We need a two-speed lever-drag trolling reel for 80 lb line, for charter skippers and anglers after tuna and marlin. It's a premium product, about 600 a year. Buyers will pay for something that lasts, but not for waste. It lives in salt spray and gets a freshwater rinse and some grease. Without line it should stay under 3.3 kg, and it must hold at least 600 m of 0.9 mm mono.

On a full spool it has to brake at 25 kg or more, adjustable, and let a fish run 200 m against 10 kg without fading. At the 25 kg setting the lever should need no more than 60 N. Lever right back means a truly free spool, and nobody should get into free, or past the strike setting, by accident. High gear should bring in at least a metre a turn and low gear no more than 60 cm, with a quick one-hand change. The handle must stand still while a fish takes line. We also want an audible run alarm that switches off.

It sits on top of the rod in a normal hooded seat: a 32 mm tube, with hoods for a foot 86 mm long that narrows from 24 to 18 mm at its ends. The usual rod clamp has two M8 studs 60 mm apart, across the rod. Harness clips have 8 mm hooks, one each side, and either may see the whole pull of the fish.

The designer's answer:

**What the fish asks of the brake**

Twenty-five kilograms is 245 N. I size for 30 kg, 294 N, to leave some margin. Line fills the spool to about 120 mm, so the brake must hold 294 × 0.060 = 17.6 N m.

The same torque settles the gearing. With a 100 mm crank, 25 kg in a 1.3 : 1 gear needs about 194 N at the hand. In a 3.3 : 1 gear it needs 490 N, which nobody winds. So low gear lifts and high gear recovers slack.

For 600 m of 0.9 mm line, with each turn taking a square of its own diameter, I need 486 cm³. A 35.5 mm arbor, with flanges that open from 58 mm apart at the root to about 77 mm at the rim, gives about 700 cm³.

**A cage that stays round**

Line must not slip between spool and frame. The spool's 121.4 mm rims run inside a 122 mm bore, 0.3 mm clear all round and 2 to 5 mm under the frame's end rings as the spool floats. Separate rings joined by posts would save metal, but every joint would eat into that 0.3 mm. I turn the frame in one piece from 6061 tube, 140 mm outside and 108 mm long. Uncut, that tube would weigh 1.1 kg, a third of the allowance, so large windows are milled from four sides, with corners wide enough for a stout cutter. Two 3 mm holes underneath drain it.

The side plates are also 6061, located by spigots and held by four M4 screws each. At 600 a year forging dies don't pay, so plates and spool are turned from bar or slugs and anodised, the plates after some milling. Each harness lug is 3 mm stainless sheet, trapped in a slot between plate and frame.

**One friction face, and what pushes it**

The friction washer is 94 mm outside and 68 mm inside, an effective radius of 40.8 mm. With a dry friction of 0.25 it needs 17.6 / (0.25 × 0.0408), about 1,730 N. Faces at both ends of the spool would halve the thrust and share the heat, but need a second drive plate and cover. I keep one face, of phenolic laminate glued to an aluminium drive plate, against a ground stainless disc on the spool. Heat is the price.

The thrust runs from a cam in the right plate through the shaft and spool to the left plate. Angular contact bearings stand where it passes. Plates, bearings and follower give an estimated 0.5 mm at 1,730 N. With only that give, the last 0.25 mm of cam lift would add about 15 kg of drag. Four disc springs in series, 2,100 N/mm, bring the whole path to about 1,300 N/mm, and the same lift adds under 6 kg.

The lever swings 125 degrees. The cam lifts 0.95 mm in the first 16, to close the gap, then reaches 1.4 mm at strike and 1.65 mm at full. A plain sliding cam would be simpler, but with friction of 0.15 it needs about 59 N at the lever at 30 kg. Two 6 mm rollers on 3.5 mm studs bring that to 1,730 × 11.35 × (0.04 + 0.09) / 63.5 = 40 N. The shallow ramps still hold themselves.

A knob on the lever's axis, with an M8 × 0.75 thread, lengthens or shortens the push and so moves strike and full together. A thin steel ring, glued under its shoulder, stops it at about the 30 kg setting. Sprung buttons bar the lever about 17 degrees from free and at strike until pressed; fixed posts end its travel.

**Keeping the fish off the gears**

If the anti-reverse sat on the crank, the fish's pull would pass, in high gear, through the 15-tooth pinion: 17.6 / 0.0075, about 2,350 N on teeth 6.5 mm wide. I put the ratchet on the drive plate instead. At about 24.5 mm radius, two pawls share 720 N, and the gears see only the hand.

Sliding gears in and out of mesh would take more than 14 mm of travel, and the teeth would have to find each other. Here both pairs stay in mesh, 50/15 and 29/22, at 32.5 mm centres. A flat key inside the hollow crank shaft moves 6.2 mm from one gear's slots to the other's. The neutral space is 3.2 mm and the key 2.66 mm thick, so it can't hold both. Pressing the hub button gives low gear and a latch holds it; pressing the catch lets a spring return high gear.

**Materials against salt and wear**

Gears, shafts, cam, rollers, ratchet and pawls are 420 stainless, hardened. It rusts sooner than 316, so these pieces rely on grease and rinsing. Foot, lugs, quadrant and drag disc are 316. Most small turned pieces are 303, which cuts cleanly. The foot is investment cast, as its arched tongues would waste much bar. Flat pieces are laser cut, so they keep to sheet thicknesses. Gears are hobbed; the high pinion is cut on the shaft, while the larger low pinion is separate and keyed, which leaves the hob room to run out. The shift housing and catch are moulded in glass-filled nylon, the grip in EPDM. Bearings, disc springs, clips, screws, dowels and the O-ring are bought.

**Putting it together**

The foot goes on the frame. The right plate is built up with crank tube, clicker, cam, lever axle, follower, crank, handle and shift, then screwed on. Quadrant and lever follow from outside. The spool is built on its shaft, with a shim picked to take up the play in the disc springs, and slides in from the left. The left plate brings the pawls, and a cone on the ratchet lifts them as it closes. The preset knob comes last, with a ring picked to suit the closed reel.

**Check against the brief**

- Mass under 3.3 kg: met, at about 2.9 kg.
- 600 m of line: met, 700 cm³ against 486.
- 25 kg of drag: sized for 30 kg on a full spool; the friction of 0.25 is to be tested.
- 200 m run at 10 kg: to be tested. It makes 98 × 200 = 20 kJ, about 45 K in half a kilogram of aluminium. At 30 kg the same run makes 59 kJ and over 100 K, so full drag is for short pulls only, a limit still to be put to the buyer.
- Lever under 60 N at the 25 kg setting: to be tested. I estimate 33 N at full and 47 N at the top of the steep first ramp. At 30 kg that ramp needs about 70 N. It is too steep to hold itself, so under load it pushes the lever back at either setting.
- Free spool: met up to the 30 kg setting, where the gap is still about 0.3 mm and the knob stops. If the knob itself met the floor in the follower, only 0.05 mm would be left, and free spool would be about lost. The ring between them is about 0.25 mm thick and picked on each reel to leave 0.05 + 0.25 = 0.3 mm; as the washer wears, it must be prised off for a thinner one, or top drag falls off.
- No accidental free or over-strike: met by the two buttons, except on the steep ramp below the free one. There a lever let go under load runs back to free, so it still needs a catch there. Heavy settings narrow the range between the buttons: at 25 kg the lightest drag before free is about 9 kg.
- Retrieve on a full spool: met, 1.26 m and 0.50 m a turn.
- Quick one-hand shift: to be tested. The spring asks about 5 N, but the handle must be eased, as friction holds the key under load, and the crank may need up to a quarter turn before the key finds its slots. For low gear the button must stay pressed meanwhile; if one hand can't do both, a spring between rod and key must store the push.
- Still handle: met by the pawls, after up to about 15 degrees of back play in low gear, as the ratchet has 18 teeth.
- Alarm: met; a sprung plunger clicks over a slotted plate and lifts clear with a quarter turn.
- Rod seat, clamp and harness: met. The foot is 86 mm long, narrows from 24 to 18 mm and is hollowed to 16 mm radius, and the clamp holes are 60 mm apart. The lug eyes are 13 mm, and 294 N puts about 14 MPa in the metal beside them. Bending round the eye, taken as a free ring, governs at about 125 MPa; 316 yields at about 205.
- Salt: to be tested. The shift housing isn't watertight, and the 420 pieces need their grease. Outside, 303 pits sooner than 316 and the preset knob is bare aluminium; they should become 316 and anodised.
- Long life: not shown; wear of washer, gears and pawls has to be worked out and run on a rig.
- Premium cost: not costed.

design.py (build123d, millimetres) builds the pieces and their assembly, and ends with product, the parts list, where each made piece names the folder of its shop programs. Its other words: bodies: what moves as one, the first standing still; joins: how the copies of a body hold; joints: a tree, each at 0 in the pose drawn; stops: copies that meet at the end of a range; couples: gears, screws, belts and cables; followers: pushed along until they touch; springs: their two ends; order: each copy with the way it comes from, and how far; show: about six seconds of the product at work; stands: false if it is held, hung or bolted down; mounted: what a wall, door or bench holds; yearly: how many are made in a year; spec: the ratings, loads, sizes and flows of such a product; turn: leaves its place by turning; aside: pushed off its place meanwhile. Part 1 of 2:

FILE: design.py
"""Two-speed lever-drag trolling reel, 80 lb class.

Round pieces are built about their own Z, which lies along the spool's axis in the reel. Their X points to the
rod's tip and their Y up; angles count from X toward Y. Names that end in _X are stations along the spool's axis.
"""
from math import acos, cos, degrees, pi, radians, sin, tan

from build123d import *


# Frame and foot
HEIGHT = 86.5  # of the spool's axis
FRAME_D, FRAME_BORE, JOINT_X = 140, 122, 54
WINDOW_W, WINDOW_R, WINDOW_BOW, WINDOW_CHAMFER, WINDOW_END = 88, 13, 9, 0.8, 62
TOP_BAR_W, FOOT_BAR_W, LOW_WINDOW_W, LOW_WINDOW_R = 22, 43, 87, 8.5
SIDE_TILT, SIDE_BAR_TOP, SIDE_BAR_BOTTOM = 7, 8.5, -7  # the crossbars are cut from 7 degrees below level
BAR_HOLES = [(-34, 2, 7.5), (-16.5, -0.5, 5), (0, -0.5, 5), (16.5, -0.5, 5), (34, 2, 7.5)]  # along, across, diameter
PAD_DROP, PAD_L = 67, 80
FOOT_SCREWS, CLAMP_HOLES = (30, 32), 60
DRAIN_D, DRAINS = 3, [(-49.5, 8), (49.5, 8)]  # under the gears and the pawls
FOOT_T, FOOT_BLOCK, FOOT_EAR, FOOT_L, FOOT_TIP_W, FOOT_ROOT_W = 8.5, (43, 45), (78, 18), 86, 18, 24
SEAT_R, SEAT_DROP, BLADE_SLOPE, FOOT_HEAD = 16, 5, 5, 4.3  # the hollow fits a rod seat of 32 mm

# Side plates and lugs
SCREW_R, CUP_D, SPIGOT_H, FACE_D = 65, 119, 2, 114
LEFT_RIM_X, LEFT_FACE_X, LEFT_CROWN_X, LEFT_HEAD_X = -62, -67.5, -72.5, -58.5
LEFT_STEP_D, LEFT_STEP_X, LEFT_FLOOR_X, LEFT_HOLLOW_X = 88, -59, -63.5, -65.5
RIGHT_RIM_X, RIGHT_FACE_X, RIGHT_HEAD_X, BOSS_D, BOSS_X = 72.5, 80, 67, 36, 85.8
RIGHT_BOSS_X, RIGHT_FLOOR_X, INNER_BOSS_R, CRANK_BOSS_R = 65.5, 76, 18.5, 18
WALL_POCKET, LEFT_POCKET_X, RIGHT_POCKET_X = (55, 66.5, 18, 72), -61, 71  # radii and angles; they lighten the rims between the screws
MARK_X, MARK_W, MARK_DEPTH, MARK_ANGLES, MARK_RUN_OUT = 65, 0.8, 0.3, (112, 131), 10  # the line that the lever is read by
LUG_T, LUG_W, LUG_BASE, LUG_SHOULDER, LUG_FLANK, LUG_EYE, LUG_EYE_D, LUG_R = 3.04, 36, 59, 69.5, 58, 79.5, 13, 10

# Spool and drag
SPOOL_D, SPOOL_X, ARBOR_D, CONE_ROOT_X, CONE_RIM_X, ARBOR_FILLET = 121.4, 47.5, 35.5, 29, 38.3, 8
GROOVES, GROOVE_PITCH, GROOVE_W, GROOVE_DEPTH = 7, 1.2, 0.6, 0.3
SPOOL_BORE, SPOOL_SEAT, SPOOL_BEARING_X, DISC_X, CLICK_X = 25.5, 27.99, 27, -43.5, 39.5
DISC_D, DISC_T, GASKET_T, REBATE_D, COVER_SCREW_R = 116.6, 1, 1, 103.4, 54
TRACK_D, TRACK_BORE, WASHER_T = 94, 68, 1.2  # runs dry, with a friction of 0.25
COVER_D, COVER_H, COVER_WALL, COVER_FLANGE, COVER_BORE, COVER_COLLAR, HUB_D = 98.5, 10, 1.2, 3.3, 37.8, 2.5, 37
STACK_D, STACK_BORE, STACK_T, STACK_CONE = 23, 12.2, 1.5, 0.5  # four disc springs in series, 2,100 N/mm
SHIM_D, SHIM_T = 18, 0.8  # under the circlip; picked from 0.2 to 1.5, to leave the slack disc springs 0 to 0.1 of play
SHAFT_D, SHAFT_HEX, SHAFT_END_X, HEX_X, KEY_X, KEY_L, KEY_DEPTH = 12, 10, -67, -50, 48.9, 12, 2.5
RATCHET_X, RATCHET_T, RATCHET_TEETH, RATCHET_TIP, RATCHET_ROOT, RATCHET_SCREW_R = -60, 3.04, 18, 26, 23, 14.5
RATCHET_LEAD_R, RATCHET_LEAD = 22.5, 30  # a cone that lifts the pawls as the left plate goes on
PAWL_PIVOT, PAWL_SEAT, PAWL_SPRING_L, PAWL_TAIL, PAWL_STOP = (27, -18), (31, -6), 20, (4, 11), (30.6, -26.5)  # seen from the tooth that it holds
KEEPER, KEEPER_T, KEEPER_AT, KEEPER_SCREWS = (16, 24), 0.91, (46, -6), [(48, 2), (48, -14)]
CLICK_T, CLICK_D, CLICK_BORE, CLICK_SLOTS, CLICK_SLOT_W, CLICK_SLOT_ARC, CLICK_SCREW_R = 0.91, 101, 60, 18, 4, 10, 33.5

# Gears
HIGH_GEAR, HIGH_PINION = (50, 1, -0.3), (15, 1, 0.3)  # teeth, module, profile shift; 3.3 : 1
LOW_GEAR, LOW_PINION = (29, 1.25, 0.27), (22, 1.25, 0.27)  # 1.3 : 1
CENTRES, BACKLASH = 32.5, 0.08
HIGH_GEAR_W, LOW_GEAR_W, GEAR_BORE, LOW_GEAR_X, NEUTRAL, PINION_X = 6.5, 7.5, 14, 46.3, 3.2, 55
DOG_W, DOG_L, LOW_DOG_DEPTH, HIGH_DOG_DEPTH, GEAR_HOLES = 4.9, 23.5, 3.5, 2.9, (17, 8, 22.5)
HIGH_GEAR_X = LOW_GEAR_X + LOW_GEAR_W + NEUTRAL

# Lever, quadrant and cam
FREE, LEVER_ANGLE, FULL, STOP_LEAD = 150, 90, 25, 20  # a stop post stands 20 degrees ahead of the lever that meets it
LEVER_X, LEVER_T, LEVER_HUB_R, LEVER_L, LEVER_HEAD_R, LEVER_HEAD_T = 86, 9.5, 15, 63.5, 11, 15
LEVER_SIDE, LEVER_SLOPE, NOTCH, CLIP_FLOOR = [(34.5, 17.5), (49, 11.8)], (45.5, 56), (42, 53, 2), 6.5
QUADRANT_X, QUADRANT_T, QUADRANT_IN, QUADRANT_OUT, STOP_R = 83.5, 1.9, 43.5, 58.5, 49
POST_ANGLES, STAY_ANGLE, BUTTON_ANGLES = (FREE + STOP_LEAD, FULL - STOP_LEAD), 118, (151, 39)  # free and strike; at free and at full the lever holds that button down
POST_D, POST_H, BUTTON_D, BUTTON_H, COLLAR_MODULE, COLLAR_TEETH, COLLAR_H, BUTTON_TRAVEL = 8, 5.2, 6, 6.4, 0.4, 20, 4.3, 2.3
DETENT_R, DETENT_D, DETENT_STEP, BALL_D, BALL_DEPTH = 56, 2, 5, 4, 11.5
GUIDE_R, GUIDE_D, GUIDE_H = 62.5, 10, 5.5
PIN_D = 5.025  # knurled, and pressed into a reamed hole of 5
CAM_ROOM, CAM_X, CAM_D, CAM_BORE, CAM_BASE, CAM_EARS, CAM_EAR_W, CAM_EAR_ANGLE = 28.03, 84.3, 27.4, 18.8, 1.5, 32.4, 4.8, 28
RAMP = [(4, 0), (16, 0.95), (93, 1.4), (FREE - FULL, 1.65), (135, 1.65), (170, 0), (184, 0)]  # degrees from free, lift: the drag bites before the free button
AXLE_D, AXLE_FLATS, AXLE_BORE, FORK_BORE, FORK_X, FORK_ROOT_X = 17, 15, 12.5, 15.5, 78.1, 82.2
STUD_W, STUD_IN, STUD_OUT, FOLLOWER_R, FOLLOWER_H, ROLLER_D, ROLLER_BORE = 4, 9.3, 13.4, 6.6, 17, 6, 3.6
RIGHT_BEARING_X, CAP_T, CAP_RIM, PRESET_IN, PRESET_PITCH, TIP_D, TIP_L, TIP_OUT = 65.5, 2.5, 1.5, 0.55, 0.75, 4, 8, 0.5
KNOB_X, KNOB_H, KNOB_STEP, KNOB_MODULE, KNOB_TEETH, STEM_D, STEM_X = 97.6, 6.4, 1.5, 0.5, 64, 9.5, 87
PRESET_RING_T = 0.25  # picked on each reel, to leave 0.3 between the friction faces at free with the knob right in
PRESET_FLOOR_X = STEM_X - PRESET_IN - PRESET_RING_T  # in the follower; the ring meets it
LIFT = RAMP[1][1] + (RAMP[2][1] - RAMP[1][1]) * (FREE - LEVER_ANGLE - RAMP[1][0]) / (RAMP[2][0] - RAMP[1][0])
DRAG, THRUST = 294, 1730  # N on the line at the reel's rating of 30 kg, and along the shaft
FREE_GAP = 0.85  # between the friction faces, with the lever at free and the preset set for 18 kg at full
SQUEEZE = LIFT - FREE_GAP

# Crank, shift and grip
CRANK_ANGLE, ARM_ANGLE, SHAFT_ANGLE = -60, 193.4, 211.4  # at these angles both pairs of gears are in mesh
TUBE_D, TUBE_STEP_X, NOSE_D, NOSE_X, CRANK_WASHER_T = 25, 89.5, 20.5, 95.5, 1.52
TUBE_SEAT, TUBE_FLANGE, CRANK_BEARING_X, SHIELD_BORE = 31, 33, 64.5, 18.5
CRANK_D, CRANK_WAIST, CRANK_HEX, NUT_D, NUT_FLATS, NUT_H = 15, (13, 80, 94.5), 12, 16, 14, 5.6
ARM_X, ARM_T, ARM_L, ARM_HUB_R, ARM_END_R = 108, 6, 100, 13.5, 7.6
CRANK_END_X, CRANK_TIP_X, CRANK_STEP_X, ROD_D, ROD_BARREL_D, ROD_STEP_X = 44, 120, 82, 5, 6.5, 98
SHIFT_KEY, SHIFT_KEY_T, SHIFT_OVER, BUTTON_X, SHIFT_BUTTON_D, BUTTON_THREAD, ROD_RELIEF = (18, 4.4), 2.66, 0.7, 124.5, 11, 4, 1.5
SHIFT_KEY_X = LOW_GEAR_X + LOW_GEAR_W - LOW_DOG_DEPTH + SHIFT_OVER
ROD_X = SHIFT_KEY_X + SHIFT_KEY_T
SHIFT_TRAVEL = HIGH_GEAR_X + HIGH_DOG_DEPTH - ROD_X
HOUSING_D, HOUSING_H, HOUSING_WALL, HOUSING_SCREW_R, HOUSING_HEAD, HOUSING_TURN = 27, 17.5, 2, 10.3, 12, 12
LATCH_X, LATCH_T, LATCH_W, LATCH_REACH, LATCH_TAIL, LATCH_BITE, LATCH_TRAVEL, LATCH_GROOVE = 120.2, 1.52, 10, 15, 9, 1, 1.9, 2.5
CATCH_W, CATCH_H, CATCH_Z, CATCH_IN, CATCH_OUT, CATCH_SPRING_Z = 13, 10, 7.5, 12, 16.5, 10.1
SPINDLE_D, SPINDLE_L, RIVET_D, COLLAR_D, COLLAR_L, NECK_X = 10, 46, 8, 15.2, 10.1, 125
SLEEVE_D, SLEEVE_WAIST, SLEEVE_END, SLEEVE_GROOVES, GRIP_HOLE, PLUG_Z = 15, 12.5, 56, [(11, 34), (37, 43)], 12.5, 52  # from the arm
GRIP_ANGLE = -112
GRIP_ROWS = [(0, -7.6, 7.6, 7.6), (3, -7.6, 7.6, 7.6), (6, -7.6, 7.6, 7.6), (9, -7.6, 7.6, 7.6), (12, -7.8, 7.6, 7.7), (15, -8.4, 7.7, 7.8), (17.8, -9.5, 8.2, 8.2),
             (20.3, -11, 9.3, 8.7), (22.1, -12.3, 11.3, 9.3), (23.4, -13.4, 14, 9.8), (24.9, -15, 16.6, 10.4), (27, -17.6, 18.7, 11.1), (29.5, -21.2, 20, 11.8),
             (32.5, -25.5, 20.5, 12.4), (36, -29.7, 19.8, 12.9), (40, -33.2, 17.8, 13), (44, -35.7, 15, 12.7), (48, -37.2, 11.2, 12), (51.5, -37.4, 6.7, 10.9),
             (54.5, -36.7, 1.8, 9.6), (57, -35, -3.4, 7.9), (59, -32.5, -8.8, 6), (60.3, -29.3, -13.7, 3.9), (61, -25.5, -18.5, 1.8)]  # along, low, high, half thickness

# Clicker
CLICKER_R, CLICKER_ANGLE, CLICKER_TURN = 46, 228, 120
BUSH_D, BUSH_SEAT, BUSH_IN_X, BUSH_STEP_X, BUSH_TOP_X, BUSH_NOTCH = 12.5, 10, 49, 78, 87.5, 4.5
CLICKER_KNOB_D, CLICKER_KNOB_X, CLICKER_KNOB_H, TAB_R, TAB_Z = 15.5, 86, 13.5, 10.5, (1.5, 8.3)
PLUNGER_TIP_X, PLUNGER_D, PLUNGER_STEP_X, STEM_TOP_X, CROSS_PIN_X, CLICKER_DROP, CLICKER_LIFT = 42.5, 7, 65, 93.5, 88.2, 2.65, 2

WASHER_FACE_X = DISC_X - DISC_T
DRIVE_X = WASHER_FACE_X - WASHER_T
STACK_X = SPOOL_BEARING_X + 8
STACK_H = 4 * (STACK_T + STACK_CONE) - SQUEEZE
CLIP_X = -STACK_X - SQUEEZE - SHIM_T - 1
CAP_X = RIGHT_BEARING_X + 8
ROLLER_X = CAM_X - CAM_BASE - LIFT - ROLLER_D / 2 - 0.02
FOLLOWER_X = ROLLER_X - STUD_W / 2
PINION_W = PINION_X - STACK_X - STACK_H
BALL_X = QUADRANT_X + QUADRANT_T + (BALL_D**2 - DETENT_D**2) ** 0.5 / 2
BUTTON_FLOOR_X = QUADRANT_X - COLLAR_H - BUTTON_TRAVEL
WASHER_X, HOUSING_X = ARM_X - CRANK_WASHER_T, ARM_X + ARM_T
TUBE_END_X = WASHER_X - 0.2
PRESET_OUT = FOLLOWER_X - CAP_X - CAP_T
PUSH, PULL = RAMP[3][1] - LIFT + PRESET_IN, LIFT + PRESET_OUT  # the shaft's travel to the left and to the right
TROUGH_X = LEFT_FLOOR_X - 1.4
WELL_D = SHIFT_BUTTON_D + 3.4
UP, DOWN = (Align.CENTER, Align.CENTER, Align.MIN), (Align.CENTER, Align.CENTER, Align.MAX)
CUT = Mode.SUBTRACT

# Coil springs: wire, outside diameter, active coils, free length, fitted length
SPRINGS = {
    "Separation spring": (1.2, 15, 3, 18, CLIP_X - DRIVE_X),
    "Pawl spring": (0.5, 5.5, 10, 23.5, PAWL_SPRING_L),
    "Button spring": (0.4, 3.8, 7, 13.5, 9.5),
    "Detent spring": (0.5, 3.8, 7, 10.5, LEVER_X + BALL_DEPTH - BALL_X - BALL_D / 2),
    "Shift spring": (0.5, 6.4, 9, 34, ROD_STEP_X - CRANK_STEP_X),
    "Latch spring": (0.3, 2.6, 7, 8.2, CATCH_IN + 1.5 - WELL_D / 2),
    "Clicker spring": (0.7, 6.6, 7, 20, BUSH_STEP_X - PLUNGER_STEP_X),
}


def polar(radius, angle):
    return radius * cos(radians(angle)), radius * sin(radians(angle))


def R(radius):
    return fillet, radius


def C(length):
    return chamfer, length


def turn(*corners, zero=0):
    """Revolves an outline of (diameter, height) corners about Z. R() rounds a corner, C() chamfers it; heights count from zero."""
    with BuildSketch(Plane.XZ) as outline:
        Polygon(*[(d / 2, z - zero) for d, z, *_ in corners], align=None)
        for d, z, (finish, size) in (c for c in corners if len(c) == 3):
            finish(outline.vertices().sort_by_distance((d / 2, z - zero, 0))[0], size)
    return revolve(outline.sketch.faces(), Axis.Z)


def ring(outside, bore, height, edge=0):
    """A plain ring that stands on z = 0."""
    broken = [C(edge)] * bool(edge)
    with BuildPart() as piece:
        turn((bore, 0), (outside, 0, *broken), (outside, height, *broken), (bore, height))
    return piece.part


def hole(diameter, depth, flat=False):
    """A drilled hole that runs down from z = 0, with the drill's point beyond its depth."""
    with BuildPart() as piece:
        turn((0, 0), (diameter, 0), (diameter, -depth), (0, -depth - (0 if flat else diameter / 2 / tan(radians(70)))))
    return piece.part


def teeth(count, module, shift=0, backlash=BACKLASH):
    """The outline of an involute spur gear of 20 degrees, with a tooth on +X."""
    pitch = module * count / 2
    base, root, tip = pitch * cos(radians(20)), pitch + (shift - 1.25) * module, pitch + (shift + 1) * module
    involute = lambda r: tan(acos(min(base / r, 1))) - acos(min(base / r, 1))
    half = lambda r: degrees(((pi / 2 + 2 * shift * tan(radians(20))) * module - backlash) / (2 * pitch) + involute(pitch) - involute(r))
    with BuildSketch() as gear:
        with BuildLine():
            for angle in (360 * k / count for k in range(count)):
                for side in (-1, 1):
                    ThreePointArc(*[polar(r, angle + side * half(r)) for r in (root, pitch + shift * module, tip)])
                CenterArc((0, 0), tip, angle - half(tip), 2 * half(tip))
                CenterArc((0, 0), root, angle + half(root), 360 / count - 2 * half(root))
        make_face()
    return gear.sketch


def double_d(diameter, flats, corner=0):
    with BuildSketch() as outline:
        Circle(diameter / 2)
        Rectangle(2 * diameter, flats, mode=Mode.INTERSECT)
        if corner:
            fillet([v for v in outline.vertices() if abs(v.Y) > 1], corner)
    return outline.sketch


def band(inner, outer, start, end):
    """A piece of a flat ring, between two angles."""
    with BuildSketch() as outline:
        with BuildLine():
            arcs = [CenterArc((0, 0), r, start, end - start) for r in (inner, outer)]
            Line(arcs[0] @ 0, arcs[1] @ 0)
            Line(arcs[0] @ 1, arcs[1] @ 1)
        make_face()
    return outline.sketch


# Frame, foot, side plates
SIDE = Plane((0, 0, 0), x_dir=(0, 0, 1), z_dir=(*polar(1, -SIDE_TILT), 0))  # x along the reel, y down, z outward
TOP = Plane((0, 0, 0), x_dir=(0, 0, 1), z_dir=(0, 1, 0))
BOTTOM = Plane((0, 0, 0), x_dir=(0, 0, -1), z_dir=(0, -1, 0))
SIDES = [SIDE, Plane((0, 0, 0), x_dir=(0, 0, -1), z_dir=(*polar(1, 180 + SIDE_TILT), 0))]
WINDOW_FLOOR = 30  # each cut ends this far from the axis


def window(edge, end, width, radius, bow=0):
    """A window as the cutter sees it: from the edge of a bar, which may be bowed, to its far end."""
    way, half = (1 if end > edge else -1), width / 2
    with BuildSketch() as outline:
        with BuildLine():
            corners = [(-half, edge + way * bow), (-half, end), (half, end), (half, edge + way * bow)]
            Polyline(corners)
            ThreePointArc(corners[0], (0, edge), corners[3]) if bow else Line(corners[0], corners[3])
        make_face()
        fillet(outline.vertices().sort_by(Axis.Y)[::way][:2], radius)
        fillet([v for v in outline.vertices() if abs(v.Y - end) < 0.01], LOW_WINDOW_R)
    return outline.sketch


TOP_WINDOWS = [window(s * TOP_BAR_W / 2, s * WINDOW_END, WINDOW_W, WINDOW_R, WINDOW_BOW) for s in (1, -1)]
SIDE_WINDOWS = [window(-SIDE_BAR_TOP, -WINDOW_END, WINDOW_W, WINDOW_R, WINDOW_BOW), window(-SIDE_BAR_BOTTOM, WINDOW_END - 8, LOW_WINDOW_W, LOW_WINDOW_R)]
BOTTOM_WINDOWS = [window(s * FOOT_BAR_W / 2, s * WINDOW_END, LOW_WINDOW_W, LOW_WINDOW_R) for s in (1, -1)]


def make_frame():
    with BuildPart() as frame:
        Cylinder(FRAME_D / 2, 2 * JOINT_X, rotation=(0, 0, -90))
        Hole(FRAME_BORE / 2)
        chamfer(frame.edges().filter_by(GeomType.CIRCLE), 0.2)
        for plane, windows in [(TOP, TOP_WINDOWS), (BOTTOM, BOTTOM_WINDOWS), *((side, SIDE_WINDOWS) for side in SIDES)]:
            with BuildSketch(plane.offset(WINDOW_FLOOR)):
                add(windows)
            extrude(amount=FRAME_D / 2, mode=CUT)
        skin = frame.faces().sort_by_distance((0, FRAME_D, 0))[0]
        chamfer([e for w in skin.inner_wires() if w.center(CenterOf.BOUNDING_BOX).Y > 0 for e in w.edges()], WINDOW_CHAMFER)
        for side in SIDES:
            for along, across, diameter in BAR_HOLES:
                with Locations(side.location * Pos(along, -across, FRAME_D / 2)):
                    CounterSinkHole(diameter / 2, diameter / 2 + 0.6, 12, 90)
        with BuildSketch(BOTTOM.offset(PAD_DROP)):
            Rectangle(PAD_L, FRAME_D / 2)
        extrude(amount=5, mode=CUT)
        with BuildSketch(BOTTOM.offset(PAD_DROP)):
            with GridLocations(*FOOT_SCREWS, 2, 2):
                Circle(2)  # M4
            with GridLocations(CLAMP_HOLES, 0, 2, 1):
                Circle(4)  # M8, for the studs of a rod clamp
        extrude(amount=-12, mode=CUT)
        with Locations(BOTTOM.offset(FRAME_D / 2)), Locations(DRAINS):
            add(hole(DRAIN_D, 11), mode=CUT)
        for end in (Plane.XY, Plane.YX):
            with Locations(end.offset(JOINT_X)), PolarLocations(SCREW_R, 4):
                add(hole(4, 11), mode=CUT)  # M4
    return frame.part


def make_foot(drilled=True):
    """Z up from the face that lies on the frame; Y along the rod."""
    with BuildPart() as foot:
        with BuildSketch() as plan:
            RectangleRounded(*FOOT_BLOCK, 4)
            SlotOverall(*FOOT_EAR)
            fillet([v for v in plan.vertices() if abs(v.X) < FOOT_EAR[0] / 3 and abs(v.Y) < FOOT_EAR[1] * 0.6], 5)
        extrude(amount=-FOOT_T)
        fillet(foot.edges().group_by(Axis.Z)[0], 1.5)
        with BuildPart(mode=Mode.PRIVATE) as blade:
            with BuildSketch():
                with Locations((0, (FOOT_L / 2 + FOOT_BLOCK[1] / 2 - 2) / 2)):
                    length = FOOT_L / 2 - FOOT_BLOCK[1] / 2 + 2
                    Trapezoid(FOOT_ROOT_W, length, 90 - degrees((FOOT_ROOT_W - FOOT_TIP_W) / 2 / length))
            extrude(amount=-FOOT_T)
            with Locations(Pos(0, FOOT_L / 2, -SEAT_DROP - SEAT_R) * Rot(90 - BLADE_SLOPE, 0, 0)):
                Cylinder(SEAT_R + 1.4, FOOT_L, rotation=(0, 0, -90), mode=Mode.INTERSECT)
        with PolarLocations(0, 2):
            add(blade.part)
        with Locations((0, 0, -SEAT_DROP - SEAT_R)):
            Cylinder(SEAT_R, 2 * FOOT_L, rotation=(90, 0, 0), mode=CUT)
        with Locations(Plane.YX.offset(FOOT_T)):
            with GridLocations(0, CLAMP_HOLES, 1, 2):
                Hole(4.5, FOOT_T)
            if drilled:
                with GridLocations(*FOOT_SCREWS[::-1], 2, 2):
                    CounterBoreHole(2.25, 3.75, FOOT_T - FOOT_HEAD, FOOT_T)
    return foot.part


def screw_seats(way, head):
    """What the four plate screws and the lug take out of a side plate."""
    with BuildPart() as room:
        with PolarLocations(SCREW_R, 4):
            Cylinder(2.25, 60)
            with Locations((0, 0, head + way * 10)):
                Cylinder(3.75, 20)
        with Locations((0, SCREW_R, way * (LUG_T - 3))):
            Box(LUG_W + 0.3, 30, 6)
    return room.part


def wall_pockets():
    with BuildSketch() as pockets:
        with PolarLocations(0, 4):
            add(band(*WALL_POCKET))
        fillet(pockets.vertices(), 4.5)
    return pockets.sketch

def left_hollows():
    with BuildSketch() as hollows:
        for half in (0, 180):
            add(band(19, 56, SHAFT_ANGLE + half + 10, SHAFT_ANGLE + half + 130))
        fillet(hollows.vertices(), 6)
    return hollows.sketch


def pawl_troughs():
    with BuildSketch() as troughs:
        with PolarLocations(0, 2, SHAFT_ANGLE), Locations((PAWL_SEAT[0] + PAWL_SPRING_L / 2 - 1, PAWL_SEAT[1])):
            RectangleRounded(PAWL_SPRING_L + 2, 8.6, 1.7)
    return troughs.sketch

def make_left_plate():
    with BuildPart() as plate:
        lip, pocket = -JOINT_X + SPIGOT_H, LEFT_FLOOR_X - 7
        turn((0, pocket - 0.4), (23, pocket - 0.4), (23, pocket), (28, pocket), (28, LEFT_FLOOR_X, C(0.3)), (LEFT_STEP_D, LEFT_FLOOR_X),
             (LEFT_STEP_D, LEFT_STEP_X), (CUP_D, LEFT_STEP_X, R(1)), (CUP_D, lip), (FRAME_BORE - 0.1, lip, C(0.3)), (FRAME_BORE - 0.1, -JOINT_X),
             (FRAME_D, -JOINT_X, C(0.2)), (FRAME_D, LEFT_RIM_X, R(2)), (FACE_D + 2, LEFT_FACE_X, R(15)), (36, LEFT_CROWN_X, R(100)), (0, LEFT_CROWN_X), zero=-JOINT_X)
        add(screw_seats(-1, LEFT_HEAD_X + JOINT_X), mode=CUT)
        with Locations((0, 0, LEFT_FLOOR_X + JOINT_X)), PolarLocations(0, 2, SHAFT_ANGLE):
            with Locations(PAWL_PIVOT):
                add(hole(5, 5.5, flat=True), mode=CUT)
            with Locations(PAWL_STOP):
                add(hole(2.98, 3.6, flat=True), mode=CUT)
            with Locations((0, 0, LEFT_STEP_X - LEFT_FLOOR_X)), Locations(KEEPER_SCREWS):
                add(hole(3, 6), mode=CUT)  # M3
        for pockets, floor in ((pawl_troughs(), TROUGH_X), (left_hollows(), LEFT_HOLLOW_X), (wall_pockets(), LEFT_POCKET_X)):
            with BuildSketch(Plane.XY.offset(floor + JOINT_X)):
                add(pockets)
            extrude(amount=lip - floor, mode=CUT)
    return plate.part


def gear_room():
    """The milled floor of the right plate, round the bosses of spool shaft and crank."""
    with BuildSketch() as room:
        Circle(INNER_BOSS_R)
        with Locations(polar(CENTRES, CRANK_ANGLE)):
            Circle(CRANK_BOSS_R)
        fillet([v for v in room.vertices() if 1 < -v.Y < 0.75 * CENTRES], 6)
    with BuildSketch() as floor:
        Circle(CUP_D / 2 - 0.5)
        add(room.sketch, mode=CUT)
    return floor.sketch


def make_right_plate():
    with BuildPart() as plate:
        lip = JOINT_X - SPIGOT_H
        turn((CAM_ROOM, RIGHT_BOSS_X, C(0.3)), (CAM_ROOM, CAM_X), (AXLE_D, CAM_X), (AXLE_D, BOSS_X), (BOSS_D, BOSS_X, C(0.5)), (BOSS_D, RIGHT_FACE_X),
             (FACE_D, RIGHT_FACE_X, R(8)), (FRAME_D, RIGHT_RIM_X, R(3)), (FRAME_D, JOINT_X, C(0.2)), (FRAME_BORE - 0.1, JOINT_X),
             (FRAME_BORE - 0.1, lip, C(0.3)), (CUP_D, lip), (CUP_D, RIGHT_BOSS_X), zero=JOINT_X)
        with BuildSketch(Plane.XY.offset(RIGHT_FLOOR_X - JOINT_X)):
            add(gear_room())
        extrude(amount=RIGHT_BOSS_X - RIGHT_FLOOR_X, mode=CUT)
        with BuildSketch(Plane.XY.offset(RIGHT_POCKET_X - JOINT_X)):
            add(wall_pockets())
        extrude(amount=lip - RIGHT_POCKET_X, mode=CUT)
        with BuildSketch(Plane.XY.offset(CAM_X - JOINT_X)):
            SlotOverall(CAM_EARS + 0.4, CAM_EAR_W + 0.2, rotation=FREE + CAM_EAR_ANGLE)  # keys the cam
        extrude(amount=-20, mode=CUT)
        with BuildSketch(Plane.XY.offset(MARK_X - JOINT_X)):
            SlotArc(CenterArc((0, 0), FRAME_D / 2 - MARK_DEPTH + MARK_RUN_OUT, MARK_ANGLES[0], MARK_ANGLES[1] - MARK_ANGLES[0], mode=Mode.PRIVATE), 2 * MARK_RUN_OUT)
        extrude(amount=MARK_W / 2, both=True, mode=CUT)
        add(screw_seats(1, RIGHT_HEAD_X - JOINT_X), mode=CUT)
        with Locations((0, 0, RIGHT_FACE_X - JOINT_X)):
            with Locations(polar(CENTRES, CRANK_ANGLE)):
                Cylinder(TUBE_SEAT / 2, 40, mode=CUT)
            with Locations(polar(CLICKER_R, CLICKER_ANGLE)):
                Hole(BUSH_SEAT / 2, 10)
            with Locations([polar(STOP_R, a) for a in (*POST_ANGLES, STAY_ANGLE)]):
                Hole(1.5, 10)  # M3
            with Locations([polar(STOP_R, a) for a in BUTTON_ANGLES]):
                Hole(4.5, RIGHT_FACE_X - BUTTON_FLOOR_X)
    return plate.part


def make_lug():
    half, peak = LUG_W / 2, LUG_SHOULDER + LUG_W / 2 * tan(radians(LUG_FLANK))
    with BuildPart() as lug:
        with BuildSketch() as outline:
            Polygon((-half, LUG_BASE), (half, LUG_BASE), (half, LUG_SHOULDER), (0, peak), (-half, LUG_SHOULDER), align=None)
            fillet(outline.vertices().group_by(Axis.Y)[-1], LUG_R)
            fillet(outline.vertices().group_by(Axis.Y)[1], 2)
            with Locations((0, LUG_EYE)):
                Circle(LUG_EYE_D / 2, mode=CUT)
            with Locations((0, SCREW_R)):
                Circle(2.15, mode=CUT)
        extrude(amount=LUG_T)
    return lug.part


# Spool and drag
def make_spool():
    with BuildPart() as spool:
        skirt, seat = DISC_D + 0.4, SPOOL_BEARING_X
        turn((SPOOL_BORE, -seat), (SPOOL_SEAT, -seat), (SPOOL_SEAT, -STACK_X, C(0.3)), (32, -STACK_X), (32, -STACK_X - 3), (TRACK_BORE - 2, DISC_X + 4), (TRACK_BORE - 2, DISC_X), (skirt, DISC_X), (skirt, -SPOOL_X),
             (SPOOL_D, -SPOOL_X, C(0.3)), (SPOOL_D, -CONE_RIM_X, R(3)), (ARBOR_D, -CONE_ROOT_X, R(ARBOR_FILLET)), (ARBOR_D, CONE_ROOT_X, R(ARBOR_FILLET)),
             (SPOOL_D, CONE_RIM_X, R(3)), (SPOOL_D, SPOOL_X, C(0.3)), (skirt, SPOOL_X), (skirt, CLICK_X + 1.5, R(1)), (CLICK_D + 2, CLICK_X + 1.5), (CLICK_D + 2, CLICK_X),
             (32, CLICK_X), (32, STACK_X), (SPOOL_SEAT, STACK_X, C(0.3)), (SPOOL_SEAT, seat), (SPOOL_BORE, seat))
        with Locations([(0, 0, (k - GROOVES // 2) * GROOVE_PITCH - GROOVE_W / 2) for k in range(GROOVES)]):
            add(ring(ARBOR_D + 1, ARBOR_D - 2 * GROOVE_DEPTH, GROOVE_W), mode=CUT)
        with Locations(Plane.YX.offset(-DISC_X)), PolarLocations(COVER_SCREW_R, 4):
            add(hole(3, 5.3), mode=CUT)  # M3
        with Locations((0, 0, CLICK_X)), PolarLocations(CLICK_SCREW_R, 4):
            add(hole(3, 5.8), mode=CUT)  # M3
    return spool.part


def screwed_ring(outside, bore, thickness, screw_radius):
    with BuildPart() as piece:
        with BuildSketch():
            Circle(outside / 2)
            Circle(bore / 2, mode=CUT)
            with PolarLocations(screw_radius, 4):
                Circle(1.6, mode=CUT)
        extrude(amount=thickness)
    return piece.part


def make_drag_disc():
    return screwed_ring(DISC_D, TRACK_BORE - 2, DISC_T, COVER_SCREW_R)


def make_gasket():  # squeezed by a fifth in the cover's rebate
    return ring(REBATE_D - 0.6, COVER_D - 1.5, GASKET_T)


def make_friction_washer():
    return ring(TRACK_D, TRACK_BORE, WASHER_T)


def make_click_plate():  # of hard strip; the plunger's nose drops 0.6 into each slot
    with BuildPart() as plate:
        add(screwed_ring(CLICK_D, CLICK_BORE, CLICK_T, CLICK_SCREW_R))
        with BuildSketch(), PolarLocations(0, CLICK_SLOTS, CLICKER_ANGLE):
            SlotArc(CenterArc((0, 0), CLICKER_R, -CLICK_SLOT_ARC / 2, CLICK_SLOT_ARC, mode=Mode.PRIVATE), CLICK_SLOT_W)
        extrude(amount=CLICK_T, mode=CUT)
    return plate.part


def make_drag_cover():  # its collar runs clear of the drive plate's hub and throws off spray
    with BuildPart() as cover:
        inside, roof, collar, end = COVER_D - 2 * COVER_WALL, COVER_WALL - COVER_H, COVER_BORE + 2 * COVER_WALL, -COVER_H - COVER_COLLAR
        turn((inside, -0.8 * GASKET_T), (REBATE_D, -0.8 * GASKET_T), (REBATE_D, 0), (DISC_D, 0), (DISC_D, -COVER_FLANGE), (COVER_D, -COVER_FLANGE),
             (COVER_D, -COVER_H, C(0.8)), (collar, -COVER_H), (collar, end), (COVER_BORE, end), (COVER_BORE, roof), (inside, roof))
        with PolarLocations(COVER_SCREW_R, 4):
            Hole(1.6)
    return cover.part


def make_drive_plate():
    with BuildPart() as plate:
        end = LEFT_FLOOR_X - 6.5
        turn((SHAFT_HEX, HEX_X - 2), (SHAFT_D, HEX_X - 2), (SHAFT_D, DRIVE_X, C(0.3)), (TRACK_D, DRIVE_X, C(0.3)), (TRACK_D, DRIVE_X - 2.5), (HUB_D, DRIVE_X - 6),
             (HUB_D, RATCHET_X), (19, RATCHET_X), (19, LEFT_FLOOR_X), (14.97, LEFT_FLOOR_X), (14.97, end, C(0.3)), (SHAFT_HEX, end), zero=DRIVE_X)
        with BuildSketch():
            RegularPolygon(SHAFT_HEX / 2 + 0.07, 6, major_radius=False)
        extrude(amount=end - DRIVE_X, mode=CUT)
        with Locations(Plane.YX.offset(DRIVE_X - RATCHET_X)), PolarLocations(RATCHET_SCREW_R, 4):
            add(hole(3, 9), mode=CUT)  # M3
    return plate.part


def make_ratchet():
    with BuildPart() as wheel:
        with BuildSketch() as outline:
            Polygon(*[polar(r, 360 * k / RATCHET_TEETH + lead) for k in range(RATCHET_TEETH) for r, lead in ((RATCHET_ROOT, 0), (RATCHET_TIP, 0), (RATCHET_TIP, 2))], align=None)
            fillet(outline.vertices().sort_by_distance((0, 0, 0))[:RATCHET_TEETH], 0.5)
            Circle(9.65, mode=CUT)
        extrude(amount=RATCHET_T)
        Cone(RATCHET_LEAD_R, RATCHET_LEAD_R + RATCHET_T / tan(radians(RATCHET_LEAD)), RATCHET_T, align=UP, mode=Mode.INTERSECT)
        with Locations(Plane.YX), PolarLocations(RATCHET_SCREW_R, 4):
            CounterSinkHole(1.7, 3.4, counter_sink_angle=90)
    return wheel.part


def make_pawl():  # about its pivot; with the plate off, its tail rests on a pin and keeps the spring loaded
    nose, tip = RATCHET_ROOT + 0.15 - PAWL_PIVOT[0], -PAWL_PIVOT[1] - 0.6
    seat, finger = Vector(PAWL_SEAT) - Vector(PAWL_PIVOT), 0.8
    with BuildPart() as pawl:
        with BuildSketch() as outline:
            Circle(5.5)
            Polygon((-1, 0), (seat.X, 0), (seat.X, seat.Y + 3.5), (1, tip), (nose, tip), (-1, 10), align=None)
            with Locations(seat):
                Rectangle(10, 2 * finger)
            Rectangle(*PAWL_TAIL, align=(Align.CENTER, Align.MAX))
            fillet([v for v in outline.vertices() if abs(v.X) < 3 and abs(v.Y) < 6], 0.5)
            Circle(3, mode=CUT)
        extrude(amount=RATCHET_T)
    return pawl.part


def make_pawl_pin():
    with BuildPart() as pin:
        top = RATCHET_T + 0.2
        turn((0, -5), (PIN_D, -5, C(0.3)), (PIN_D, 0), (5.85, 0), (5.85, top), (8.5, top), (8.5, top + 1.2, C(0.3)), (0, top + 1.2))
    return pin.part


def make_spring_keeper():  # roofs the trough of a pawl spring
    with BuildPart() as keeper:
        with BuildSketch():
            with Locations(KEEPER_AT):
                RectangleRounded(*KEEPER, 2)
            with Locations(KEEPER_SCREWS):
                Circle(1.6, mode=CUT)
        extrude(amount=KEEPER_T)
    return keeper.part


def key_seat():  # for a key DIN 6885
    with BuildSketch(Plane.YZ.offset(SHAFT_D / 2 - KEY_DEPTH)) as seat:
        with Locations((0, KEY_X)):
            SlotOverall(KEY_L, 4, rotation=90)
    return seat.sketch


def make_spool_shaft():  # about the spool's middle
    with BuildPart() as shaft:
        tip = CAP_X - 0.5
        turn((0, SHAFT_END_X), (SHAFT_D - 0.03, SHAFT_END_X, C(0.5)), (SHAFT_D - 0.03, PINION_X), (SHAFT_D, PINION_X), (SHAFT_D, tip, C(0.5)), (0, tip))
        with BuildSketch(Plane.XY.offset(PINION_X)):
            add(teeth(*HIGH_PINION))
        extrude(amount=RIGHT_BEARING_X - PINION_X)
        with BuildSketch(Plane.XY.offset(HEX_X)):
            Circle(SHAFT_D)
            RegularPolygon(SHAFT_HEX / 2, 6, major_radius=False, mode=CUT)
        extrude(amount=SHAFT_END_X - HEX_X, mode=CUT)
        with Locations((0, 0, CLIP_X - 0.1)):
            add(ring(SHAFT_D, 11.5, 1.1), mode=CUT)  # for a circlip DIN 471
        extrude(key_seat(), amount=3, mode=CUT)
    return shaft.part


def make_low_pinion():
    with BuildPart() as pinion:
        with BuildSketch():
            add(teeth(*LOW_PINION))
            Circle(SHAFT_D / 2, mode=CUT)
            Rectangle(SHAFT_D / 2 + 1.8, 4, align=(Align.MIN, Align.CENTER), mode=CUT)
        extrude(amount=-PINION_W)
    return pinion.part


def make_bearing_sleeve():
    return ring(14.3, SHAFT_D + 0.2, 2 * SPOOL_BEARING_X)


# Lever, cam and preset
def lever_plan():
    with BuildSketch() as plan:
        with BuildLine():
            hub = CenterArc((0, 0), LEVER_HUB_R, 180, -86)
            Line(hub @ 1, LEVER_SIDE[0])
            ThreePointArc(*LEVER_SIDE, (LEVER_L, LEVER_HEAD_R))
            CenterArc((LEVER_L, 0), LEVER_HEAD_R, 90, -90)
            mirror(about=Plane.XZ)
        make_face()
    return plan.sketch


def make_lever():
    """X along the lever, from its underside."""
    with BuildPart() as lever:
        extrude(lever_plan(), amount=LEVER_HEAD_T, dir=(0, 0, 1))
        with BuildSketch(Plane.XZ) as relief:
            Polygon((-20, LEVER_T), (LEVER_SLOPE[0], LEVER_T), (LEVER_SLOPE[1], LEVER_HEAD_T), (-20, LEVER_HEAD_T), align=None)
            fillet(relief.vertices().sort_by_distance((LEVER_SLOPE[0], LEVER_T, 0))[0], 8)
        extrude(amount=20, both=True, mode=CUT)
        with BuildSketch():
            add(band(*NOTCH[:2], -35, 35))  # passes over a button that is pressed
        extrude(amount=NOTCH[2], mode=CUT)
        with BuildSketch():
            add(double_d(AXLE_D + 0.1, AXLE_FLATS + 0.1, 2.1))
        extrude(amount=LEVER_T, mode=CUT)
        with Locations((0, 0, LEVER_T)):
            Hole(13, LEVER_T - CLIP_FLOOR)  # the circlip needs 25 as it is spread
        with Locations(Plane.XY.reverse()):
            with Locations((DETENT_R, 0)):
                add(hole(BALL_D + 0.1, BALL_DEPTH, flat=True), mode=CUT)
            with Locations((GUIDE_R, 0)):
                add(hole(5, 10), mode=CUT)
    return lever.part


def make_lever_guide():
    with BuildPart() as guide:
        turn((0, -GUIDE_H), (GUIDE_D, -GUIDE_H, C(0.4)), (GUIDE_D, 0), (PIN_D, 0), (PIN_D, 8, C(0.4)), (0, 8))
        with Locations((QUADRANT_OUT + 0.4 - GUIDE_R, 0, QUADRANT_X - 0.2 - LEVER_X)):
            Box(5, GUIDE_D, 5, align=(Align.MAX, Align.CENTER, Align.MIN), mode=CUT)  # hooks under the quadrant
    return guide.part


def make_quadrant():
    with BuildPart() as quadrant:
        with BuildSketch() as outline:
            add(band(QUADRANT_IN, QUADRANT_OUT, POST_ANGLES[1] - 9, POST_ANGLES[0] + 9))
            fillet(outline.vertices(), 4)
            with Locations([polar(STOP_R, a) for a in POST_ANGLES]):
                Circle(1.6, mode=CUT)
            with Locations([polar(STOP_R, a) for a in BUTTON_ANGLES]):
                Circle(BUTTON_D / 2 + 0.15, mode=CUT)
            with Locations([polar(DETENT_R, a) for a in range(FULL, FREE + 1, DETENT_STEP)]):
                Circle(DETENT_D / 2, mode=CUT)
        extrude(amount=QUADRANT_T)
        with Locations((*polar(STOP_R, STAY_ANGLE), QUADRANT_T)):
            CounterSinkHole(1.7, 3.4, counter_sink_angle=90)
    return quadrant.part


def make_spacer():
    return ring(5.5, 3.4, QUADRANT_X - RIGHT_FACE_X)


def make_stop_post():
    with BuildPart() as post:
        turn((3.2, 0), (POST_D, 0), (POST_D, POST_H, C(0.5)), (5.8, POST_H), (5.8, POST_H - 3), (3.2, POST_H - 3))
    return post.part


def make_stop_button():
    with BuildPart() as button:
        turn((0, BUTTON_H), (BUTTON_D, BUTTON_H, R(2)), (BUTTON_D, 0), (0, 0))
        with BuildSketch():
            add(teeth(COLLAR_TEETH, COLLAR_MODULE, backlash=0))  # a straight knurl, cut as fine teeth
        extrude(amount=-COLLAR_H)
        with Locations(Plane.YX.offset(COLLAR_H)):
            Hole(2, SPRINGS["Button spring"][4] - BUTTON_TRAVEL)
    return button.part


def cam_plan():
    with BuildSketch() as plan:
        Circle(CAM_D / 2)
        SlotOverall(CAM_EARS, CAM_EAR_W)
        with GridLocations(CAM_D + 3.4, CAM_EAR_W + 3.4, 2, 2):
            SlotOverall(7.4, 3.4, mode=CUT)  # reliefs at the ears' roots
    return plan.sketch.rotate(Axis.Z, CAM_EAR_ANGLE)


def make_cam():
    """A ring with two ramps that stands still in the right plate, keyed by its ears. From the face that bears on the plate."""
    with BuildPart() as cam:
        with BuildSketch():
            add(cam_plan())
            Circle(CAM_BORE / 2, mode=CUT)
        extrude(amount=-CAM_BASE - RAMP[3][1] - 0.3)
        for half in (0, 180):
            for (a, p), (b, q) in zip(RAMP, RAMP[1:]):
                for t in (k / 6 for k in range(7)):
                    with BuildSketch(Plane.XZ.rotated((0, 0, half - a - (b - a) * t))):
                        with Locations((CAM_BORE / 2 - 0.5, -CAM_BASE - p - (q - p) * t)):
                            Rectangle(8, 3, align=(Align.MIN, Align.MAX))
                loft(mode=CUT)
    return cam.part


def make_lever_axle():
    """Turns in the plate's boss."""
    with BuildPart() as axle:
        neck, fork, end = AXLE_D - 0.06, CAM_BORE - 0.2, LEVER_X + LEVER_T - 0.5
        turn((FORK_BORE, FORK_X), (fork, FORK_X), (fork, CAM_X - 0.1), (neck, CAM_X - 0.1), (neck, end, C(0.4)), (AXLE_BORE, end), (AXLE_BORE, FORK_ROOT_X), (FORK_BORE, FORK_ROOT_X), zero=LEVER_X)
        with Locations((0, 0, FORK_ROOT_X - LEVER_X)):
            Box(CAM_D, STUD_W + 0.15, CAM_D, align=DOWN, mode=CUT)
        with BuildSketch(Plane.XY.offset(-0.1)):
            Circle(AXLE_D)
            add(axle_flats(), mode=CUT)
        extrude(amount=LEVER_T, mode=CUT)
        with Locations((0, 0, CLIP_FLOOR)):
            add(ring(AXLE_D, 16.2, 1.1), mode=CUT)  # for a circlip DIN 471
    return axle.part


def axle_flats():
    return double_d(AXLE_D, AXLE_FLATS, 2.1)


def follower_plan():
    with BuildSketch() as plan:
        Circle(FOLLOWER_R)
        Rectangle(2 * STUD_OUT, STUD_W)
        fillet([v for v in plan.vertices() if 1 < abs(v.Y) and abs(v.X) < FOLLOWER_R], 1.7)
    return plan.sketch

def make_follower():  # its two studs carry the rollers
    with BuildPart() as follower:
        hub, floor = AXLE_BORE - 0.15, PRESET_FLOOR_X - FOLLOWER_X
        with BuildSketch():
            add(follower_plan())
            Circle(4, mode=CUT)  # M8 x 0.75
        extrude(amount=STUD_W)
        for side in (1, -1):
            with BuildSketch(Plane.YZ.offset(side * STUD_IN)), Locations((0, STUD_W / 2)):
                Circle(STUD_W)
                Circle(ROLLER_BORE / 2 - 0.05, mode=CUT)
            extrude(amount=side * STUD_OUT, mode=CUT)
        turn((8, 0), (hub, 0), (hub, FOLLOWER_H, C(0.2)), (STEM_D + 0.8, FOLLOWER_H), (STEM_D, FOLLOWER_H - 1.2), (STEM_D, floor), (8, floor))
    return follower.part


def make_roller():
    return ring(ROLLER_D, ROLLER_BORE, STUD_OUT - STUD_IN - 0.1, 0.3)


def make_preset_knob():
    """Turns with the lever; a hardened pin in its stem pivots on the middle of the thrust cap."""
    with BuildPart() as knob:
        end, rim, groove = CAP_X + CAP_T + TIP_OUT, KNOB_MODULE * (KNOB_TEETH + 2), STEM_X + 1.5
        turn((0, end), (8, end, C(0.6)), (8, STEM_X - 2), (6.9, STEM_X - 2), (6.9, STEM_X), (STEM_D - 0.2, STEM_X), (STEM_D - 0.2, groove), (7, groove), (7, groove + 2),
             (STEM_D - 0.2, groove + 2), (STEM_D - 0.2, KNOB_X), (rim - 2.5, KNOB_X), (rim - 2.5, KNOB_X + KNOB_STEP), (rim, KNOB_X + KNOB_STEP), (rim, KNOB_X + KNOB_H, C(0.5)), (0, KNOB_X + KNOB_H), zero=KNOB_X)
        with BuildSketch():
            Circle(rim)
            add(teeth(KNOB_TEETH, KNOB_MODULE, backlash=0), mode=CUT)  # a straight knurl, cut as fine teeth
        extrude(amount=KNOB_H, mode=CUT)
        with Locations(Plane.YX.offset(KNOB_X - end)):
            add(hole(TIP_D + 0.1, TIP_L - TIP_OUT, flat=True), mode=CUT)
    return knob.part


def make_preset_ring():  # passes over the knob's thread and sits under its shoulder
    return ring(STEM_D - 0.2, 8.1, PRESET_RING_T)


def make_thrust_cap():
    with BuildPart() as cap:
        turn((0, 0.3), (22, 0.3), (22, 0), (27.8, 0), (27.8, CAP_RIM, C(0.3)), (2 * STUD_IN, CAP_RIM), (2 * STUD_IN - 2, CAP_T), (0, CAP_T))
    return cap.part


# Crank, gears and shift
def make_crank_tube():
    """Holds two ball bearings at the gears; its nose is the crank shaft's plain bearing."""
    with BuildPart() as tube:
        seat, inner, step, journal = TUBE_SEAT - 0.05, CRANK_BEARING_X + 14, TUBE_STEP_X - 2.5, CRANK_D + 0.04
        turn((28, CRANK_BEARING_X, C(0.3)), (TUBE_FLANGE, CRANK_BEARING_X), (TUBE_FLANGE, RIGHT_BOSS_X), (seat, RIGHT_BOSS_X), (seat, RIGHT_FACE_X, C(0.4)), (TUBE_D, RIGHT_FACE_X),
             (TUBE_D, TUBE_STEP_X, C(0.6)), (NOSE_D, TUBE_STEP_X), (NOSE_D, NOSE_X, C(0.3)), (SHIELD_BORE - 0.05, NOSE_X), (SHIELD_BORE - 0.05, TUBE_END_X, C(0.3)), (journal, TUBE_END_X), (journal, NOSE_X),
             (16.5, NOSE_X), (16.5, step), (21.5, step), (21.5, inner), (28, inner), zero=RIGHT_FACE_X)
    return tube.part


def make_shield():
    return ring(NOSE_D, SHIELD_BORE, TUBE_END_X - NOSE_X - 0.1, 0.3)


def make_crank_washer():
    with BuildPart() as washer:
        with BuildSketch():
            Circle(NOSE_D / 2)
            RegularPolygon(CRANK_HEX / 2 + 0.15, 6, major_radius=False, mode=CUT)
        extrude(amount=CRANK_WASHER_T)
    return washer.part


def make_crank_nut():  # M10 x 1, set with thread locker
    with BuildPart() as nut:
        with BuildSketch():
            add(double_d(NUT_D, NUT_FLATS))
            Circle(5, mode=CUT)
        extrude(amount=NUT_H)
    return nut.part


def make_shift_key():
    with BuildPart() as key:
        with BuildSketch():
            RectangleRounded(*SHIFT_KEY, 0.5)
            Circle(1.1, mode=CUT)
        extrude(amount=SHIFT_KEY_T)
    return key.part


def key_slot():
    with BuildSketch(Plane.YZ) as slot:
        with Locations((0, SHIFT_KEY_X + (SHIFT_KEY_T + SHIFT_TRAVEL - SHIFT_OVER) / 2 - RIGHT_BOSS_X)):
            RectangleRounded(DOG_W - 0.1, SHIFT_KEY_T + SHIFT_TRAVEL + SHIFT_OVER + 2.4, 1.7)
    return slot.sketch


def make_crank_shaft():
    with BuildPart() as shaft:
        collar, seat, journal = HIGH_GEAR_X + HIGH_GEAR_W + 0.1, GEAR_BORE - 0.06, CRANK_D - 0.01
        turn((ROD_D + 0.1, CRANK_END_X), (seat, CRANK_END_X, C(0.3)), (seat, collar), (17.5, collar), (17.5, CRANK_BEARING_X),
             (journal, CRANK_BEARING_X), (journal, HOUSING_X - 0.5), (8.7, HOUSING_X - 0.5), (8.7, HOUSING_X + 1), (10, HOUSING_X + 1), (10, CRANK_TIP_X, C(0.6)),  # M10 x 1
             (ROD_BARREL_D + 0.1, CRANK_TIP_X), (ROD_BARREL_D + 0.1, CRANK_STEP_X), (ROD_D + 0.1, CRANK_STEP_X), zero=RIGHT_BOSS_X)
        waist, start, end = CRANK_WAIST
        with Locations((0, 0, start - RIGHT_BOSS_X)):
            add(ring(CRANK_D, waist, end - start), mode=CUT)
        with Locations((0, 0, LOW_GEAR_X - 1.2 - RIGHT_BOSS_X)):
            add(ring(GEAR_BORE, 13.4, 1.1), mode=CUT)  # for a circlip DIN 471
        with BuildSketch(Plane.XY.offset(WASHER_X - RIGHT_BOSS_X)):
            Circle(CRANK_D)
            RegularPolygon(CRANK_HEX / 2, 6, major_radius=False, mode=CUT)
        extrude(amount=HOUSING_X - WASHER_X, mode=CUT)
        extrude(key_slot(), amount=GEAR_BORE, both=True, mode=CUT)
    return shaft.part


def dog_slots():
    with BuildSketch() as slots:
        with PolarLocations(0, 2, angular_range=180):
            SlotOverall(DOG_L, DOG_W)
    return slots.sketch


def make_high_gear():
    with BuildPart() as gear:
        with BuildSketch():
            add(teeth(*HIGH_GEAR))
            Circle(GEAR_BORE / 2, mode=CUT)
            with PolarLocations(*GEAR_HOLES):
                Circle(4, mode=CUT)
        extrude(amount=HIGH_GEAR_W)
        with BuildSketch():
            add(dog_slots())
        extrude(amount=HIGH_DOG_DEPTH, mode=CUT)
    return gear.part


def make_low_gear():  # its rim keeps the key from gripping both gears at once
    with BuildPart() as gear:
        with BuildSketch():
            add(teeth(*LOW_GEAR))
            Circle(GEAR_BORE / 2, mode=CUT)
        extrude(amount=LOW_GEAR_W)
        with Locations((0, 0, LOW_GEAR_W)):
            add(ring(28, DOG_L + 1, NEUTRAL - 0.1))
        with BuildSketch(Plane.XY.offset(LOW_GEAR_W)):
            add(dog_slots())
        extrude(amount=-LOW_DOG_DEPTH, mode=CUT)
    return gear.part


def make_shift_rod():
    with BuildPart() as rod:
        tip, neck, groove = BUTTON_X + BUTTON_THREAD, ROD_BARREL_D - 2 * LATCH_BITE, LATCH_X + LATCH_GROOVE
        turn((0, ROD_X), (ROD_D, ROD_X), (ROD_D, ROD_STEP_X), (ROD_BARREL_D, ROD_STEP_X), (ROD_BARREL_D, LATCH_X), (neck, LATCH_X), (neck, groove), (ROD_BARREL_D, groove),
             (ROD_BARREL_D, BUTTON_X), (2.3, BUTTON_X), (2.3, BUTTON_X + ROD_RELIEF), (3, BUTTON_X + ROD_RELIEF), (3, tip, C(0.3)), (0, tip), zero=ROD_X)  # M3
        with Locations(Plane.YX):
            add(hole(2, 5.5), mode=CUT)  # M2
    return rod.part


def make_shift_button():  # unscrews, so that housing and handle come off from outside
    with BuildPart() as button:
        top = HOUSING_X + HOUSING_H - BUTTON_X
        turn((0, 0), (SHIFT_BUTTON_D, 0), (SHIFT_BUTTON_D, top, R(1.5)), (0, top))
        with Locations(Plane.YX):
            add(hole(3, BUTTON_THREAD + 1.6), mode=CUT)  # M3
    return button.part


def make_crank_arm():
    with BuildPart() as arm:
        lean = degrees(acos((ARM_HUB_R - ARM_END_R) / ARM_L))
        with BuildSketch():
            with BuildLine():
                hub = CenterArc((0, 0), ARM_HUB_R, lean, 360 - 2 * lean)
                end = CenterArc((ARM_L, 0), ARM_END_R, -lean, 2 * lean)
                Line(hub @ 0, end @ 1)
                Line(hub @ 1, end @ 0)
            make_face()
            RegularPolygon(CRANK_HEX / 2 + 0.04, 6, major_radius=False, mode=CUT)
            with Locations((ARM_L, 0)):
                Circle(RIVET_D / 2, mode=CUT)
            with PolarLocations(HOUSING_SCREW_R, 2, HOUSING_TURN):
                Circle(1, mode=CUT)  # M2
        extrude(amount=ARM_T)
    return arm.part


def make_shift_housing():
    with BuildPart() as housing:
        inside, roof, floor = HOUSING_D - 2 * HOUSING_WALL, HOUSING_H - HOUSING_WALL, LATCH_X + LATCH_T + 0.2 - HOUSING_X
        well = BUTTON_X - SHIFT_OVER - 0.3 - HOUSING_X
        turn((inside, 0), (HOUSING_D, 0), (HOUSING_D - 0.5, HOUSING_H, R(1.8)), (SHIFT_BUTTON_D + 0.6, HOUSING_H), (SHIFT_BUTTON_D + 0.4, well), (7, well), (7, floor),
             (WELL_D - 0.2, floor), (WELL_D, roof), (inside - 0.5, roof))
        with PolarLocations(HOUSING_SCREW_R, 2):  # screw bosses
            with Locations((0.2, 0, 0)):
                Cone(2.1, 2.3, HOUSING_HEAD - 2, align=UP)
        with BuildSketch(Plane.XY.offset(HOUSING_HEAD - 2)):
            with PolarLocations(HOUSING_SCREW_R - 1.1, 2):
                Rectangle(5.6, 6.4)
        extrude(amount=roof - HOUSING_HEAD + 2.5, taper=-1)
        with Locations((0, 0, HOUSING_H)), PolarLocations(HOUSING_SCREW_R, 2):
            CounterBoreHole(1.1, 2, HOUSING_H - HOUSING_HEAD)
        with PolarLocations(HOUSING_SCREW_R, 2):
            Cone(1.22, 1.1, HOUSING_HEAD, align=UP, mode=CUT)
        with Locations((0, -HOUSING_D / 2, CATCH_Z)):
            Box(CATCH_W + 0.5, 9, CATCH_H + 0.5, mode=CUT)
    return housing.part
